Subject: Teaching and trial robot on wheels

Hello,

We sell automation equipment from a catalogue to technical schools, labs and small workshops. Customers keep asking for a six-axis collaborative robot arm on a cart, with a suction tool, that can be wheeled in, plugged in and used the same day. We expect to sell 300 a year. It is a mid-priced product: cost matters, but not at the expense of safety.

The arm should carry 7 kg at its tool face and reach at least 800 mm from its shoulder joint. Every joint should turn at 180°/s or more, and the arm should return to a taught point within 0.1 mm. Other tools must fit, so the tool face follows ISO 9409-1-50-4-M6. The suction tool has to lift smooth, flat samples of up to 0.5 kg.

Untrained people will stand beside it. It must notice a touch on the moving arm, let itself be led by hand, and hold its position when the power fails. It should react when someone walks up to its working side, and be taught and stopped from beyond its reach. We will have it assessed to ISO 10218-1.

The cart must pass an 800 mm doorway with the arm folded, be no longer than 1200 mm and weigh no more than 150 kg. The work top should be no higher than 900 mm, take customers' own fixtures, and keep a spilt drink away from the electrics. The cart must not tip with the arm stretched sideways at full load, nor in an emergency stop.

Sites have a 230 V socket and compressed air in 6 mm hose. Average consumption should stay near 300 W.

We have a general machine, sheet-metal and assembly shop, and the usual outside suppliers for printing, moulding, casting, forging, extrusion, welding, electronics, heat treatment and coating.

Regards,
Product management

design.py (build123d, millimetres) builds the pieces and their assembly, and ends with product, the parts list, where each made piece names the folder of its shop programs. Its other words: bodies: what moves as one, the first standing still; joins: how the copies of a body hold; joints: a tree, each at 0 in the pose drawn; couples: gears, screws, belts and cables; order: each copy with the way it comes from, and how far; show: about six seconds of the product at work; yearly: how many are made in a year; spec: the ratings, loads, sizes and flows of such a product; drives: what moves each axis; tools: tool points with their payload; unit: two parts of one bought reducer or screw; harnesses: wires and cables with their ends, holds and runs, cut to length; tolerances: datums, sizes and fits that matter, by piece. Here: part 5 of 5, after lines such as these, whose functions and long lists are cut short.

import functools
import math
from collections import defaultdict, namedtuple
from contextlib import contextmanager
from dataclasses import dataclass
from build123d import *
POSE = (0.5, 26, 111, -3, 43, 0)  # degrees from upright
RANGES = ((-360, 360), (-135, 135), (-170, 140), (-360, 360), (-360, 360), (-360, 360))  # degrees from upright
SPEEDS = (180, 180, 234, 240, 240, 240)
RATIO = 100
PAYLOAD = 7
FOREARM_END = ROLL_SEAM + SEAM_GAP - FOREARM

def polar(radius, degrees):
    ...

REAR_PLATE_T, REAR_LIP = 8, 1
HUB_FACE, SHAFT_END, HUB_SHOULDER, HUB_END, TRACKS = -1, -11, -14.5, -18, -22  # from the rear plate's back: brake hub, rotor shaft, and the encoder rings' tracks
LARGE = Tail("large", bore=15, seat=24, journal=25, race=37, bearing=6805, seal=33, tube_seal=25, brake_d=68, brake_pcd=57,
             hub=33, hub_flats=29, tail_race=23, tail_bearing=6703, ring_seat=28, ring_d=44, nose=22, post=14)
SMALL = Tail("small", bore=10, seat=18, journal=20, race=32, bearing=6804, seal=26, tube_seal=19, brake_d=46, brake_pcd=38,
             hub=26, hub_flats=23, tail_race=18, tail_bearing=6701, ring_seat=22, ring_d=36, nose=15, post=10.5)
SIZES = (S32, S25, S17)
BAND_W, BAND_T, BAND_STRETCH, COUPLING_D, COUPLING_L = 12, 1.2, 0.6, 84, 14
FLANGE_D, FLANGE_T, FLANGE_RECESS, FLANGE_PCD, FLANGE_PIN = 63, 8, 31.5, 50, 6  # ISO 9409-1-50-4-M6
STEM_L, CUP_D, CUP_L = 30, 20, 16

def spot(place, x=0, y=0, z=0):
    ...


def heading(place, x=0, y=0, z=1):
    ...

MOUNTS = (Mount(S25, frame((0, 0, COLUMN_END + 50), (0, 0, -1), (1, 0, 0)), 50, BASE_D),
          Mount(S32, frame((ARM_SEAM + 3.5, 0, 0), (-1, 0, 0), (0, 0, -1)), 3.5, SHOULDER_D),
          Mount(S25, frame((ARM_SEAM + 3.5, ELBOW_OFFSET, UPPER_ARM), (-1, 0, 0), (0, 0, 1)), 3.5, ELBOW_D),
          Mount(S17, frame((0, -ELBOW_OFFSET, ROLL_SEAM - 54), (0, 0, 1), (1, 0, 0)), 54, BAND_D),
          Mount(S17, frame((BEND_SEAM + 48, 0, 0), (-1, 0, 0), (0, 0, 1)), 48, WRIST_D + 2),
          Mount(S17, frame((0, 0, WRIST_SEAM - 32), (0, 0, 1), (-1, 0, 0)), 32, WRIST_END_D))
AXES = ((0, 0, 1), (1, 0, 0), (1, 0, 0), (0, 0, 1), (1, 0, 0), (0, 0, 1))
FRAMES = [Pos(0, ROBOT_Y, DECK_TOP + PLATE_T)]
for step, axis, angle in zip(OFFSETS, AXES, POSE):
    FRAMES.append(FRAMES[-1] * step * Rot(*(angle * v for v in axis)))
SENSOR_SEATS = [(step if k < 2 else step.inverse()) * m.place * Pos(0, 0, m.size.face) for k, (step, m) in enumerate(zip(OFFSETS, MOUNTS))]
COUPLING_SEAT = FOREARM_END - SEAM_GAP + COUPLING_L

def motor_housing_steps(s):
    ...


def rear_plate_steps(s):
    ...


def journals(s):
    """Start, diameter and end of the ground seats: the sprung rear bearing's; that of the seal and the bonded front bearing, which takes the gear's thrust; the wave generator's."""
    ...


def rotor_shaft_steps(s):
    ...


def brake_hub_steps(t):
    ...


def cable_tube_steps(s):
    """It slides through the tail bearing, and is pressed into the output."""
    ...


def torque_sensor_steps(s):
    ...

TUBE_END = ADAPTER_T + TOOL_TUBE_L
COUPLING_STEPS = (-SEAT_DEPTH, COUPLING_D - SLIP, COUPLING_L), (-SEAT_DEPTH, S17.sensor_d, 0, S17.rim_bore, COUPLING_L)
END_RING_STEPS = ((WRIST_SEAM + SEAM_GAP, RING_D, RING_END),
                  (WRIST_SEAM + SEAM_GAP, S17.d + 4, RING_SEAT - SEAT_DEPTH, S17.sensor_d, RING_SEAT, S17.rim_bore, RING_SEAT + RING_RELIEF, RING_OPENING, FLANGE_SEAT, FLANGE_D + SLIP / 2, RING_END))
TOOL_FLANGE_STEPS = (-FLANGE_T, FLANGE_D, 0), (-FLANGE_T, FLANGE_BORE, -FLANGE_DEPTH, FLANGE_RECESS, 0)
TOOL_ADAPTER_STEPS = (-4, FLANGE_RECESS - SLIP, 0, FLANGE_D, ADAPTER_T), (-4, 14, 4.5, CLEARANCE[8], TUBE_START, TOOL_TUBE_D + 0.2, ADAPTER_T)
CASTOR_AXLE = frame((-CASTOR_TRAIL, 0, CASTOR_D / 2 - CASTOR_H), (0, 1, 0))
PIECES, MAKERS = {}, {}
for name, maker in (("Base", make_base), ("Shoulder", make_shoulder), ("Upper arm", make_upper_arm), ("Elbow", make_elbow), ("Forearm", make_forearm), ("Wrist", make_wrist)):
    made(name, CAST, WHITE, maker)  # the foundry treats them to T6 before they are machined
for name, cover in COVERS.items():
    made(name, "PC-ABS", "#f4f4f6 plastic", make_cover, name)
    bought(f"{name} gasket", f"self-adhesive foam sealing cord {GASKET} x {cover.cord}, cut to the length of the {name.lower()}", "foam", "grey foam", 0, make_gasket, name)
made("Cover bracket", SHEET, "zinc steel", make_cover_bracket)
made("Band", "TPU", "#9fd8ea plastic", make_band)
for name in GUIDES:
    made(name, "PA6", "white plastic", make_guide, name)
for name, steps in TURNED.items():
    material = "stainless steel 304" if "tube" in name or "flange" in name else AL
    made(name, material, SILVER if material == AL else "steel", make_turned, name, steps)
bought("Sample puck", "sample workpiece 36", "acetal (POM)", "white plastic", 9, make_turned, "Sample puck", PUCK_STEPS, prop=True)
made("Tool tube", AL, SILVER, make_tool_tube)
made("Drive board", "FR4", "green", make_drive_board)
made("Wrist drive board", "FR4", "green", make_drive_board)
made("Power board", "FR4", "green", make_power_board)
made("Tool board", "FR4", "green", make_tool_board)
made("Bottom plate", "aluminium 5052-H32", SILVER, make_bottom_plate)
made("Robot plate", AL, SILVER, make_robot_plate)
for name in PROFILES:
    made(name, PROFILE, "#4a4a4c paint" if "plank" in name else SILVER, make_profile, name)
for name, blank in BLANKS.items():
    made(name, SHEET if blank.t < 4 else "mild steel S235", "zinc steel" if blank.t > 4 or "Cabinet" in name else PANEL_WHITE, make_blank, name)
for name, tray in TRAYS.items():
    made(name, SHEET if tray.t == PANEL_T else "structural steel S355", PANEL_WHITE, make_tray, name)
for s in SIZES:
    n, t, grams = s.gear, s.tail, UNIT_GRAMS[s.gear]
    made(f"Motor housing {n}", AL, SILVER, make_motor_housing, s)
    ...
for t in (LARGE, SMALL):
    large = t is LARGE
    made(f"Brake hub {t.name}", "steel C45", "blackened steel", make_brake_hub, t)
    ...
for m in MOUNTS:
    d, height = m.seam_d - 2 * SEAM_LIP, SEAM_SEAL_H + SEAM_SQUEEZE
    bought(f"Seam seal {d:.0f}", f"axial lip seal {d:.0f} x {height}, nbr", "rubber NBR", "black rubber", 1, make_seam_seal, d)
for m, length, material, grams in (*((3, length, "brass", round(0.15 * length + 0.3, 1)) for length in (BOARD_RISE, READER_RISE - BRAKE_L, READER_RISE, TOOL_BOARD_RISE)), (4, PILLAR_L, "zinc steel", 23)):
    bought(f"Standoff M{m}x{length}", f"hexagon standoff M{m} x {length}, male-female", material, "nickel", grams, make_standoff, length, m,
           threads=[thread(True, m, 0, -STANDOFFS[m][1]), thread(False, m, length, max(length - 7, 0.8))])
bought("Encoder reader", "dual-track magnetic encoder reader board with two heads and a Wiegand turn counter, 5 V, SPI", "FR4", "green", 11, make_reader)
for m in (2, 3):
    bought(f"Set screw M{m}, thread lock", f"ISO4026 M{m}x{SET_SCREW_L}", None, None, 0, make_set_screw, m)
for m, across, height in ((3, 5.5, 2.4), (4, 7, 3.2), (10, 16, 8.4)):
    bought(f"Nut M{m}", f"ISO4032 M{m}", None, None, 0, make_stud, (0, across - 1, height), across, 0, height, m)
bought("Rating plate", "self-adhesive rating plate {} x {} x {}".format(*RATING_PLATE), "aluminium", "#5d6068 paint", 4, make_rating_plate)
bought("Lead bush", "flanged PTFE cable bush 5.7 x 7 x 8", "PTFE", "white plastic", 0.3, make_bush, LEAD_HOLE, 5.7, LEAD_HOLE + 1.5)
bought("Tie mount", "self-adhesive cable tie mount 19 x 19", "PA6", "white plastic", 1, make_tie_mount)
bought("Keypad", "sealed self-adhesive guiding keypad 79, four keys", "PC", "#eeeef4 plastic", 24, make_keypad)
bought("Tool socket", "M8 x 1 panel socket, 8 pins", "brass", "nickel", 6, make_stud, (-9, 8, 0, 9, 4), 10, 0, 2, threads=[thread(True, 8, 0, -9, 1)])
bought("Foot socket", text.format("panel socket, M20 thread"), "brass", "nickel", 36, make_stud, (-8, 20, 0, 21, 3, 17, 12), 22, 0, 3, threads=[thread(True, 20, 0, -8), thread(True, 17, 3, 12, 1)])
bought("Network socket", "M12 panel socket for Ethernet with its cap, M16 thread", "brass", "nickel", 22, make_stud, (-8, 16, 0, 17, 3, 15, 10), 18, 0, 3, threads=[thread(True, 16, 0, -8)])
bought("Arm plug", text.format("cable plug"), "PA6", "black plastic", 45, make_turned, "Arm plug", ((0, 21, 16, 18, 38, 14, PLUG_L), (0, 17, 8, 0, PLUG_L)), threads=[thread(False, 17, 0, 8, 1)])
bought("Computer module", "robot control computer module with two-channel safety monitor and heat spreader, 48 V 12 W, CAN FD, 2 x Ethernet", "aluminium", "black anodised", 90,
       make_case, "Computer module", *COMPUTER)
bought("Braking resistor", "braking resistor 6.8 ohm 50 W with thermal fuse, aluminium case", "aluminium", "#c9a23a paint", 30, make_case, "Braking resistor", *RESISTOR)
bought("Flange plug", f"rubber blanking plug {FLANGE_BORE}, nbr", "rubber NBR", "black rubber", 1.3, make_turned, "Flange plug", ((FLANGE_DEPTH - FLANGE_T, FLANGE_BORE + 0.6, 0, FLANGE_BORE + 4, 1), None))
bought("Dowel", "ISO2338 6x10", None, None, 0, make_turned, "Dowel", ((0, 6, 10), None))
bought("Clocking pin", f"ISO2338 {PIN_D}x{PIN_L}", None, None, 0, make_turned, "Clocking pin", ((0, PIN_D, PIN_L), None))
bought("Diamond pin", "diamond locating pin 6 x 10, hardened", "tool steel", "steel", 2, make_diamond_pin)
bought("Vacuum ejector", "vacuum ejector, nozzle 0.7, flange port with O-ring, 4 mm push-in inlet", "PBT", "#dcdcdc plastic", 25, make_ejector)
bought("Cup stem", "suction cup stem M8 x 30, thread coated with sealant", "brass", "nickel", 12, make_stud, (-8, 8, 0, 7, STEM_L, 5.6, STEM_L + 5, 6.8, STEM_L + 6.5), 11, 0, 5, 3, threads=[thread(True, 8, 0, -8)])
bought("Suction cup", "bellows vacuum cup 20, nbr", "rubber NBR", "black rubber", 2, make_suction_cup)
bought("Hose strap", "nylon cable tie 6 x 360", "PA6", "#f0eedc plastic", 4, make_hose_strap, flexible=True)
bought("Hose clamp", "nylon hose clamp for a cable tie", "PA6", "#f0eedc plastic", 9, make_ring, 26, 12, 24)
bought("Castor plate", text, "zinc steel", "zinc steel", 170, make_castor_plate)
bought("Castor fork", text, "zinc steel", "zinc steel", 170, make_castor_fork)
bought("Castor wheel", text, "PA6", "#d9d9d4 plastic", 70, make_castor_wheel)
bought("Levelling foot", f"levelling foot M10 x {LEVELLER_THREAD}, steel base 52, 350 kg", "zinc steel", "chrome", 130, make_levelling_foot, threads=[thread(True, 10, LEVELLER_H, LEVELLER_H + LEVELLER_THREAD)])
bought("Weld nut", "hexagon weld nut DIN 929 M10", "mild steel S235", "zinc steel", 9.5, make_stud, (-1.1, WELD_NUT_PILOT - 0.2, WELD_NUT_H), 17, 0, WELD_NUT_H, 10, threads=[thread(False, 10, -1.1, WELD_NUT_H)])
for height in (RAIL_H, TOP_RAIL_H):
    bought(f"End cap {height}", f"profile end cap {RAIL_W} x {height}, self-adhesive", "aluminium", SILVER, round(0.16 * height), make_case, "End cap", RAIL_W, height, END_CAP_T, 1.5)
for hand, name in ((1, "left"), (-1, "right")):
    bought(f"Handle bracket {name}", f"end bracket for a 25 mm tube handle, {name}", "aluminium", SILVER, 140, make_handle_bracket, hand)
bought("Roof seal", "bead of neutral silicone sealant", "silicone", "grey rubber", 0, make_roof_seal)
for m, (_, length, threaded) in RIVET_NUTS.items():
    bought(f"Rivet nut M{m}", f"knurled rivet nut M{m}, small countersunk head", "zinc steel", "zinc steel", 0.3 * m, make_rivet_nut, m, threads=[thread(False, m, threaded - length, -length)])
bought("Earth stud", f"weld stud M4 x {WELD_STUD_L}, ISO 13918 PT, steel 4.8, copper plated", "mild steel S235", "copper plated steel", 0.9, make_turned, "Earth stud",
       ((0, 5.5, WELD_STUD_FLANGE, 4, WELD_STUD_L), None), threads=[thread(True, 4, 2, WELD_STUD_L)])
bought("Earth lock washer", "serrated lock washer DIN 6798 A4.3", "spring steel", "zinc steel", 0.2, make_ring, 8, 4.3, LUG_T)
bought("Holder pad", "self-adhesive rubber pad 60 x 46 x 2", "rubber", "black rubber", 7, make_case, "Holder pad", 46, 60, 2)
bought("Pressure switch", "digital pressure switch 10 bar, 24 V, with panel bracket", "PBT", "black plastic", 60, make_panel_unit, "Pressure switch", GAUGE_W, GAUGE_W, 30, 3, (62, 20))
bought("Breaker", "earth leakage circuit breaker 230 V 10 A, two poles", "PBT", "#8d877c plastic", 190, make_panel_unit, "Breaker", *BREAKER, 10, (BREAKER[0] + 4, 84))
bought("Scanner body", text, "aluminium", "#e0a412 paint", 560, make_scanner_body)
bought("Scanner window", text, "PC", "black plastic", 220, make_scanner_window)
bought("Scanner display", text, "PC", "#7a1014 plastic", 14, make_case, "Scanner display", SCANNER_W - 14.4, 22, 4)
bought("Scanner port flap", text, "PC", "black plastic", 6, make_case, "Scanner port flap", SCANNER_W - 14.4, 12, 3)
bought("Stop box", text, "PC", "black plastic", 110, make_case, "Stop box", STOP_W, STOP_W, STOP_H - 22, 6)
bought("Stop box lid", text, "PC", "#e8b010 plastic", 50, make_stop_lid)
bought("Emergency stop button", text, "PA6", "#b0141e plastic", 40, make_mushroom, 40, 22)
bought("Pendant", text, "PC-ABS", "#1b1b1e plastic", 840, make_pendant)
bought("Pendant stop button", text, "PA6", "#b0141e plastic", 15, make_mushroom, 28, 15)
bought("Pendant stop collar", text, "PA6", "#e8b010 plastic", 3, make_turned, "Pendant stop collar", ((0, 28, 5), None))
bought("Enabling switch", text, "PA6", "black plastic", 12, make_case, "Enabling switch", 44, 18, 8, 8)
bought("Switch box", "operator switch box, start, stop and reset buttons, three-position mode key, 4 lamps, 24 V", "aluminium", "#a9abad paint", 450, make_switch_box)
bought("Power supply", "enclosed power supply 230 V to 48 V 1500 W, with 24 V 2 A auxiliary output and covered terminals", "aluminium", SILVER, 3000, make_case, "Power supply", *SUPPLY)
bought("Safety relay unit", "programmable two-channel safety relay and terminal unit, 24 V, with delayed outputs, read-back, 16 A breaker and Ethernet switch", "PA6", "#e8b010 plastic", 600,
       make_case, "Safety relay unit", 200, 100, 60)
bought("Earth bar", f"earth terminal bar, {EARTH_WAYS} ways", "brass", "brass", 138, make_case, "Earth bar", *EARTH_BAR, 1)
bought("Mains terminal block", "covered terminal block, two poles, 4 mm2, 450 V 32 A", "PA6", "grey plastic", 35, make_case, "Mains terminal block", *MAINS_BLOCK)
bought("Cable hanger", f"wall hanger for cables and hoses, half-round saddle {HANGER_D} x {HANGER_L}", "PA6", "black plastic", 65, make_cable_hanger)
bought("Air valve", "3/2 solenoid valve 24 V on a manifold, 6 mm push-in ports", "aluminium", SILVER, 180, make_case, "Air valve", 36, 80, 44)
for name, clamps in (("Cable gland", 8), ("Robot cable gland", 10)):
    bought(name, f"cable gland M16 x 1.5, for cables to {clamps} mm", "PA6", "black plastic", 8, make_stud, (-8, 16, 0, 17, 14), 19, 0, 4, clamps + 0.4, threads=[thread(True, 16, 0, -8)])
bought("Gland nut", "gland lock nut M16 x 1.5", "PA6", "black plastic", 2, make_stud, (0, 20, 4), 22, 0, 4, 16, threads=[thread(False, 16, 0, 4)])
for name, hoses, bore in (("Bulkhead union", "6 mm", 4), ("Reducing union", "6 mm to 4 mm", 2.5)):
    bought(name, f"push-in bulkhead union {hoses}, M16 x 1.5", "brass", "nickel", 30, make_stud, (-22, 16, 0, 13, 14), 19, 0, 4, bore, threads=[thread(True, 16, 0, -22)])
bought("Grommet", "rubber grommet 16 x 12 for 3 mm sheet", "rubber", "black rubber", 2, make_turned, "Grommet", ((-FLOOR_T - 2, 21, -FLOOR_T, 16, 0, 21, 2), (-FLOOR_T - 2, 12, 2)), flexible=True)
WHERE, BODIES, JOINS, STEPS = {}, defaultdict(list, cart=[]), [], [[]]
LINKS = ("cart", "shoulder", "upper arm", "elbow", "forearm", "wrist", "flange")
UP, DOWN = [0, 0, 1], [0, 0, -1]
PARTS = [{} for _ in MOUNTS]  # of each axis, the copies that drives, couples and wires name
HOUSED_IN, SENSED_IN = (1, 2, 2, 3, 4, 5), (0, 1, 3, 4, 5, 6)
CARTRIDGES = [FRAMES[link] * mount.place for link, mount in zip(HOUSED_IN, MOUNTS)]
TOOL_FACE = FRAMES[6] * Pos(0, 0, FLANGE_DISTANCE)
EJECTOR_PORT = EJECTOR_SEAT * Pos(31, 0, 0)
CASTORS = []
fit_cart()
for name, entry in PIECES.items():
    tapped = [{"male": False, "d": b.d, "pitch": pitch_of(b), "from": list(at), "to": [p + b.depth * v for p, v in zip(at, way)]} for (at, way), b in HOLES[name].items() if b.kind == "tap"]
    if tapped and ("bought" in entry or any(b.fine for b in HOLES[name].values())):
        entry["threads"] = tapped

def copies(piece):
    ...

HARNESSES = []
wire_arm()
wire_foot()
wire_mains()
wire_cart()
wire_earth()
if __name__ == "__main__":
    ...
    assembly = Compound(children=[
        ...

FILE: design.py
        *copies("Stator 17"),  # Stator 17
        *copies("Rotor 17"),  # Rotor 17
        *copies("Gauge bridge 17"),  # Gauge bridge 17
        *copies("Brake body small"),  # Brake body small
        *copies("Brake disc small"),  # Brake disc small
        *copies("Brake hub large"),  # Brake hub large
        *copies("Shaft bearing outer ring large"),  # Shaft bearing outer ring large
        *copies("Tail bearing outer ring large"),  # Tail bearing outer ring large
        *copies("Shaft bearing inner ring large"),  # Shaft bearing inner ring large
        *copies("Tail bearing inner ring large"),  # Tail bearing inner ring large
        *copies("Wave spring large"),  # Wave spring large
        *copies("Shaft seal large"),  # Shaft seal large
        *copies("Tube seal large"),  # Tube seal large
        *copies("Motor encoder ring large"),  # Motor encoder ring large
        *copies("Output encoder ring large"),  # Output encoder ring large
        *copies("Brake hub small"),  # Brake hub small
        *copies("Shaft bearing outer ring small"),  # Shaft bearing outer ring small
        *copies("Tail bearing outer ring small"),  # Tail bearing outer ring small
        *copies("Shaft bearing inner ring small"),  # Shaft bearing inner ring small
        *copies("Tail bearing inner ring small"),  # Tail bearing inner ring small
        *copies("Wave spring small"),  # Wave spring small
        *copies("Shaft seal small"),  # Shaft seal small
        *copies("Tube seal small"),  # Tube seal small
        *copies("Motor encoder ring small"),  # Motor encoder ring small
        *copies("Output encoder ring small"),  # Output encoder ring small
        *copies("Seam seal 108"),  # Seam seal 108
        *copies("Seam seal 116"),  # Seam seal 116
        *copies("Seam seal 102"),  # Seam seal 102
        *copies("Seam seal 92"),  # Seam seal 92
        *copies("Seam seal 88"),  # Seam seal 88
        *copies("Seam seal 91"),  # Seam seal 91
        *copies("Standoff M3x5"),  # Standoff M3x5
        *copies("Standoff M3x10"),  # Standoff M3x10
        *copies("Standoff M3x24"),  # Standoff M3x24
        *copies("Standoff M3x35"),  # Standoff M3x35
        *copies("Standoff M4x95"),  # Standoff M4x95
        *copies("Encoder reader"),  # Encoder reader
        *copies("Set screw M2, thread lock"),  # Set screw M2, thread lock
        *copies("Set screw M3, thread lock"),  # Set screw M3, thread lock
        *copies("Nut M3"),  # Nut M3
        *copies("Nut M4"),  # Nut M4
        *copies("Nut M10"),  # Nut M10
        *copies("Rating plate"),  # Rating plate
        *copies("Lead bush"),  # Lead bush
        *copies("Tie mount"),  # Tie mount
        *copies("Keypad"),  # Keypad
        *copies("Tool socket"),  # Tool socket
        *copies("Foot socket"),  # Foot socket
        *copies("Network socket"),  # Network socket
        *copies("Arm plug"),  # Arm plug
        *copies("Computer module"),  # Computer module
        *copies("Braking resistor"),  # Braking resistor
        *copies("Flange plug"),  # Flange plug
        *copies("Dowel"),  # Dowel
        *copies("Clocking pin"),  # Clocking pin
        *copies("Diamond pin"),  # Diamond pin
        *copies("Vacuum ejector"),  # Vacuum ejector
        *copies("Cup stem"),  # Cup stem
        *copies("Suction cup"),  # Suction cup
        *copies("Hose strap"),  # Hose strap
        *copies("Hose clamp"),  # Hose clamp
        *copies("Castor plate"),  # Castor plate
        *copies("Castor fork"),  # Castor fork
        *copies("Castor wheel"),  # Castor wheel
        *copies("Levelling foot"),  # Levelling foot
        *copies("Weld nut"),  # Weld nut
        *copies("End cap 60"),  # End cap 60
        *copies("End cap 75"),  # End cap 75
        *copies("Handle bracket left"),  # Handle bracket left
        *copies("Handle bracket right"),  # Handle bracket right
        *copies("Roof seal"),  # Roof seal
        *copies("Rivet nut M4"),  # Rivet nut M4
        *copies("Rivet nut M5"),  # Rivet nut M5
        *copies("Earth stud"),  # Earth stud
        *copies("Earth lock washer"),  # Earth lock washer
        *copies("Holder pad"),  # Holder pad
        *copies("Pressure switch"),  # Pressure switch
        *copies("Breaker"),  # Breaker
        *copies("Scanner body"),  # Scanner body
        *copies("Scanner window"),  # Scanner window
        *copies("Scanner display"),  # Scanner display
        *copies("Scanner port flap"),  # Scanner port flap
        *copies("Stop box"),  # Stop box
        *copies("Stop box lid"),  # Stop box lid
        *copies("Emergency stop button"),  # Emergency stop button
        *copies("Pendant"),  # Pendant
        *copies("Pendant stop button"),  # Pendant stop button
        *copies("Pendant stop collar"),  # Pendant stop collar
        *copies("Enabling switch"),  # Enabling switch
        *copies("Switch box"),  # Switch box
        *copies("Power supply"),  # Power supply
        *copies("Safety relay unit"),  # Safety relay unit
        *copies("Earth bar"),  # Earth bar
        *copies("Mains terminal block"),  # Mains terminal block
        *copies("Cable hanger"),  # Cable hanger
        *copies("Air valve"),  # Air valve
        *copies("Cable gland"),  # Cable gland
        *copies("Robot cable gland"),  # Robot cable gland
        *copies("Gland nut"),  # Gland nut
        *copies("Bulkhead union"),  # Bulkhead union
        *copies("Reducing union"),  # Reducing union
        *copies("Grommet"),  # Grommet
        *copies("Cap screw M6x35, thread lock"),  # Cap screw M6x35, thread lock
        *copies("Cap screw M6x65, thread lock"),  # Cap screw M6x65, thread lock
        *copies("Button screw M5x12, thread lock"),  # Button screw M5x12, thread lock
        *copies("Button screw M6x10, thread lock"),  # Button screw M6x10, thread lock
        *copies("Button screw M5x8, thread lock"),  # Button screw M5x8, thread lock
        *copies("Countersunk screw M4x12, thread lock"),  # Countersunk screw M4x12, thread lock
        *copies("Button screw M5x16, thread lock"),  # Button screw M5x16, thread lock
        *copies("Button screw M4x12, thread lock"),  # Button screw M4x12, thread lock
        *copies("Button screw M4x8, thread lock"),  # Button screw M4x8, thread lock
        *copies("Button screw M5x10, thread lock"),  # Button screw M5x10, thread lock
        *copies("Button screw M4x10, thread lock"),  # Button screw M4x10, thread lock
        *copies("Cap screw M5x10, thread lock"),  # Cap screw M5x10, thread lock
        *copies("Cap screw M4x12, thread lock"),  # Cap screw M4x12, thread lock
        *copies("Countersunk screw M3x8, thread lock"),  # Countersunk screw M3x8, thread lock
        *copies("Cap screw M6x16, thread lock"),  # Cap screw M6x16, thread lock
        *copies("Cap screw M3x35, thread lock"),  # Cap screw M3x35, thread lock
        *copies("Cap screw M4x45, thread lock"),  # Cap screw M4x45, thread lock
        *copies("Cap screw M3x16, thread lock"),  # Cap screw M3x16, thread lock
        *copies("Cap screw M3x5, thread lock"),  # Cap screw M3x5, thread lock
        *copies("Cap screw M4x55, thread lock"),  # Cap screw M4x55, thread lock
        *copies("Cap screw M5x16, thread lock"),  # Cap screw M5x16, thread lock
        *copies("Cap screw M8x16, thread lock"),  # Cap screw M8x16, thread lock
        *copies("Cap screw M4x50, thread lock"),  # Cap screw M4x50, thread lock
        *copies("Cap screw M4x60, thread lock"),  # Cap screw M4x60, thread lock
        *copies("Cap screw M3x40, thread lock"),  # Cap screw M3x40, thread lock
        *copies("Cap screw M3x50, thread lock"),  # Cap screw M3x50, thread lock
        *copies("Cap screw M3x12, thread lock"),  # Cap screw M3x12, thread lock
        *copies("Button screw M3x6, thread lock"),  # Button screw M3x6, thread lock
        *copies("Cap screw M3x10, thread lock"),  # Cap screw M3x10, thread lock
        *copies("Cap screw M3x8, nylon patch"),  # Cap screw M3x8, nylon patch
        *copies("Cap screw M3x12, nylon patch"),  # Cap screw M3x12, nylon patch
        *copies("Cap screw M8x25, thread lock"),  # Cap screw M8x25, thread lock
        *copies("Cap screw M8x50, thread lock"),  # Cap screw M8x50, thread lock
        *copies("Cap screw M8x20, thread lock"),  # Cap screw M8x20, thread lock
        *copies("Cap screw M6x12, thread lock"),  # Cap screw M6x12, thread lock
        *copies("Button screw M4x10, nylon patch"),  # Button screw M4x10, nylon patch
    ])

AXIS_NAMES = ("base", "shoulder", "elbow", "forearm roll", "wrist bend", "tool roll")
SHOW = (((5.2, 27.2, -50, 3, 22.8, -180), 1.2), ((5.2, 34.7, -49.1, 3, 14.4, -180), 0.6), ((5.2, 27.2, -50, 3, 22.8, -180), 0.5), ((35, -5, -35, 50, -10, 0), 1.1),
        ((23.7, 22.6, -41.6, 3, 19, 180), 1.1), ((23.7, 30.6, -40.8, 3, 10.2, 180), 0.5), ((23.7, 12, -42, 3, 30, 180), 0.5), ((0, 0, 0, 0, 0, 0), 1))


def hinge(name, on, moves, at, axis, **more):
    return {"name": name, "type": "hinge", "on": on, "moves": moves, "at": spot(at), "axis": axis, **more}


def close_fit(start, d, end, size, off=0, ra=0.8, at=Pos()):
    """A seat that is held closer than its process does, with its class, and the zone about datum B in which its axis lies."""
    return {"at": spot(at, *polar(d / 2, 200), (start + end) / 2), "size": size, "ra": ra, **({"position": off} if off else {})}


def fits(*seats, face=None):
    """With a point on the face where the piece seats, that is datum A, and the first seat is datum B."""
    return {"general": "ISO 2768-fH", **({"datums": [face, seats[0]["at"]]} if face else {}), "features": list(seats)}


def step_of(sizes, k):
    """Start, diameter and end of a turned outline's step k."""
    return sizes[2 * k:2 * k + 3]


def cartridge_fits(s):
    n, (neck, housing), (rim, plate), (shaft, _), (sensor, nose) = s.gear, motor_housing_steps(s), rear_plate_steps(s), rotor_shaft_steps(s), torque_sensor_steps(s)
    rear, front, cam = journals(s)
    return {f"Motor housing {n}": fits(close_fit(*step_of(housing, 4), "H6"), close_fit(*step_of(housing, 2), "JS6", 0.02), close_fit(*step_of(housing, 0), "H7", 0.05), close_fit(*step_of(housing, 3), "H8", 0.05),
                                       close_fit(*step_of(neck, 1), "h7", 0.05), face=[s.pilot / 2 + 2, 0, s.flange]),
            f"Rotor shaft {n}": fits(close_fit(*front, "js5", ra=0.4), close_fit(*rear, "js5", 0.01, 0.4), close_fit(*cam, "js5", 0.01, 0.4), close_fit(*step_of(shaft, 0), "h6", 0.05), close_fit(*step_of(shaft, 4), "h7", 0.05),
                                     face=[s.tail.journal / 2 + 0.7, 0, s.front_bearing]),
            f"Rear plate {n}": fits(close_fit(*step_of(rim, 1), "js7"), close_fit(*step_of(plate, 1), "H7", 0.025), face=[s.neck / 2 - 1.5, 0, s.back + REAR_LIP]),
            f"Gear housing {n}": fits(close_fit(s.spline_top, s.pilot, s.cup_top, "H6")),
            f"Cable tube {n}": fits(*(close_fit(*step_of(cable_tube_steps(s)[0], k), "js5", ra=0.4) for k in (0, 1))),
            f"Torque sensor {n}": fits(close_fit(*step_of(nose, 0), "H7"), close_fit(*sensor, "h7", 0.03), face=[s.tail.nose / 2 + 1, 0, s.output])}


def link_fits(housed, sensed):
    """The bores of a casting that centre the cartridges and the torque sensors of these axes. The forearm takes its sensor by the coupling."""
    return {"features": [*(close_fit(0, MOUNTS[k].size.d, 1, "H8", ra=1.6, at=MOUNTS[k].place) for k in housed),
                         *(close_fit(FOREARM_END, COUPLING_D, COUPLING_SEAT, "H8", ra=1.6) if k == 3 else close_fit(-1, MOUNTS[k].size.sensor_d, 0, "H8", ra=1.6, at=SENSOR_SEATS[k]) for k in sensed)]}


def pin_fit(z):
    return {"at": [FLANGE_PCD / 2, 0, z], "size": "H7", "position": 0.02}


product = {
    "name": "Six-axis collaborative robot arm with suction tool on a cart",
    "yearly": 300,
    "pieces": PIECES,
    "bodies": dict(BODIES),
    "joins": JOINS,
    # No axis has a stop; within these ranges the controller keeps links, hose and cart apart.
    "joints": [hinge(name, LINKS[k], LINKS[k + 1], CARTRIDGES[k] * Pos(0, 0, MOUNTS[k].size.cup_top), heading(FRAMES[k + 1], *AXES[k]), range=[limit - POSE[k] for limit in RANGES[k]])
               for k, name in enumerate(AXIS_NAMES)]
    + [hinge(f"{name} rotor", LINKS[HOUSED_IN[k]], f"rotor {k + 1}", CARTRIDGES[k], heading(FRAMES[k + 1], *AXES[k])) for k, name in enumerate(AXIS_NAMES)]
    + [hinge(f"castor {n} swivel", "cart", f"castor {n}", at, UP) for n, at in enumerate(CASTORS, 1)]
    + [hinge(f"castor {n} wheel", f"castor {n}", f"wheel {n}", at * CASTOR_AXLE, heading(at * CASTOR_AXLE)) for n, at in enumerate(CASTORS, 1)],
    "couples": [{"follows": f"{name} rotor", "drive": name, "ratio": RATIO if k < 2 else -RATIO, "between": [PARTS[k]["cam"], PARTS[k]["ring" if k < 2 else "cup"]], "unit": True}
                for k, name in enumerate(AXIS_NAMES)],
    "drives": [{"joint": name, "by": [parts["stator"], parts["rotor"]], "rated": mount.size.rated, "peak": mount.size.peak, "speed": speed, "brake": True}
               for name, parts, mount, speed in zip(AXIS_NAMES, PARTS, MOUNTS, SPEEDS)],
    # The payload is the arm's rating at its flange. The kit's one 20 mm cup holds 1.5 kg at 0.6 bar, so it takes work of 0.75 kg; heavier work takes another tool.
    "tools": [{"on": "Tool flange-1", "at": spot(TOOL_FACE), "payload_kg": PAYLOAD}],

    "harnesses": HARNESSES,
    "order": STEPS[0],
    "show": [{"move": dict(zip(AXIS_NAMES, angles)), "seconds": seconds} for angles, seconds in SHOW],
    "tolerances": {**{piece: entry for s in SIZES for piece, entry in cartridge_fits(s).items()},
                   **{piece: link_fits(*([k for k, where in enumerate(links) if where == n] for links in (HOUSED_IN, SENSED_IN)))
                      for n, piece in enumerate(("Base", "Shoulder", "Upper arm", "Elbow", "Forearm", "Wrist"))},
                   **{f"Brake hub {t.name}": fits(close_fit(*step_of(bore, 2), "H7"), close_fit(*step_of(bore, 0), "JS6", 0.025), close_fit(*step_of(outside, 0), "h7", 0.025), face=[t.seat / 2 + 1, 0, HUB_FACE])
                      for t in (LARGE, SMALL) for outside, bore in [brake_hub_steps(t)]},
                   "Forearm coupling": fits(close_fit(*step_of(COUPLING_STEPS[1], 0), "H8"), close_fit(*COUPLING_STEPS[0], "h7")),
                   "End ring": fits(close_fit(*step_of(END_RING_STEPS[1], 1), "H8"), close_fit(*step_of(END_RING_STEPS[1], 4), "H7")),
                   # ISO 9409-1-50: recess 31.5 H7, register 63 h8, pin hole 6 H7
                   "Tool flange": fits(close_fit(*step_of(TOOL_FLANGE_STEPS[1], 1), "H7"), close_fit(*TOOL_FLANGE_STEPS[0], "h8", 0.025), pin_fit(-3), face=[20, 0, 0]),
                   "Tool adapter": fits(close_fit(*step_of(TOOL_ADAPTER_STEPS[0], 0), "h7"), pin_fit(3), face=[20, 0, 0])},
    "spec": {"grams": 27000 + 100000, "volts": 230, "watts": 300, "mates": [["Tool flange-1", "PCD 50"]],
             "flows": [{"of": "air", "bar": 0.6, "in": spot(TOOL_FACE, z=TUBE_END + STEM_L + 4), "out": spot(EJECTOR_PORT, z=-1), "bore": 2.5}]},
}
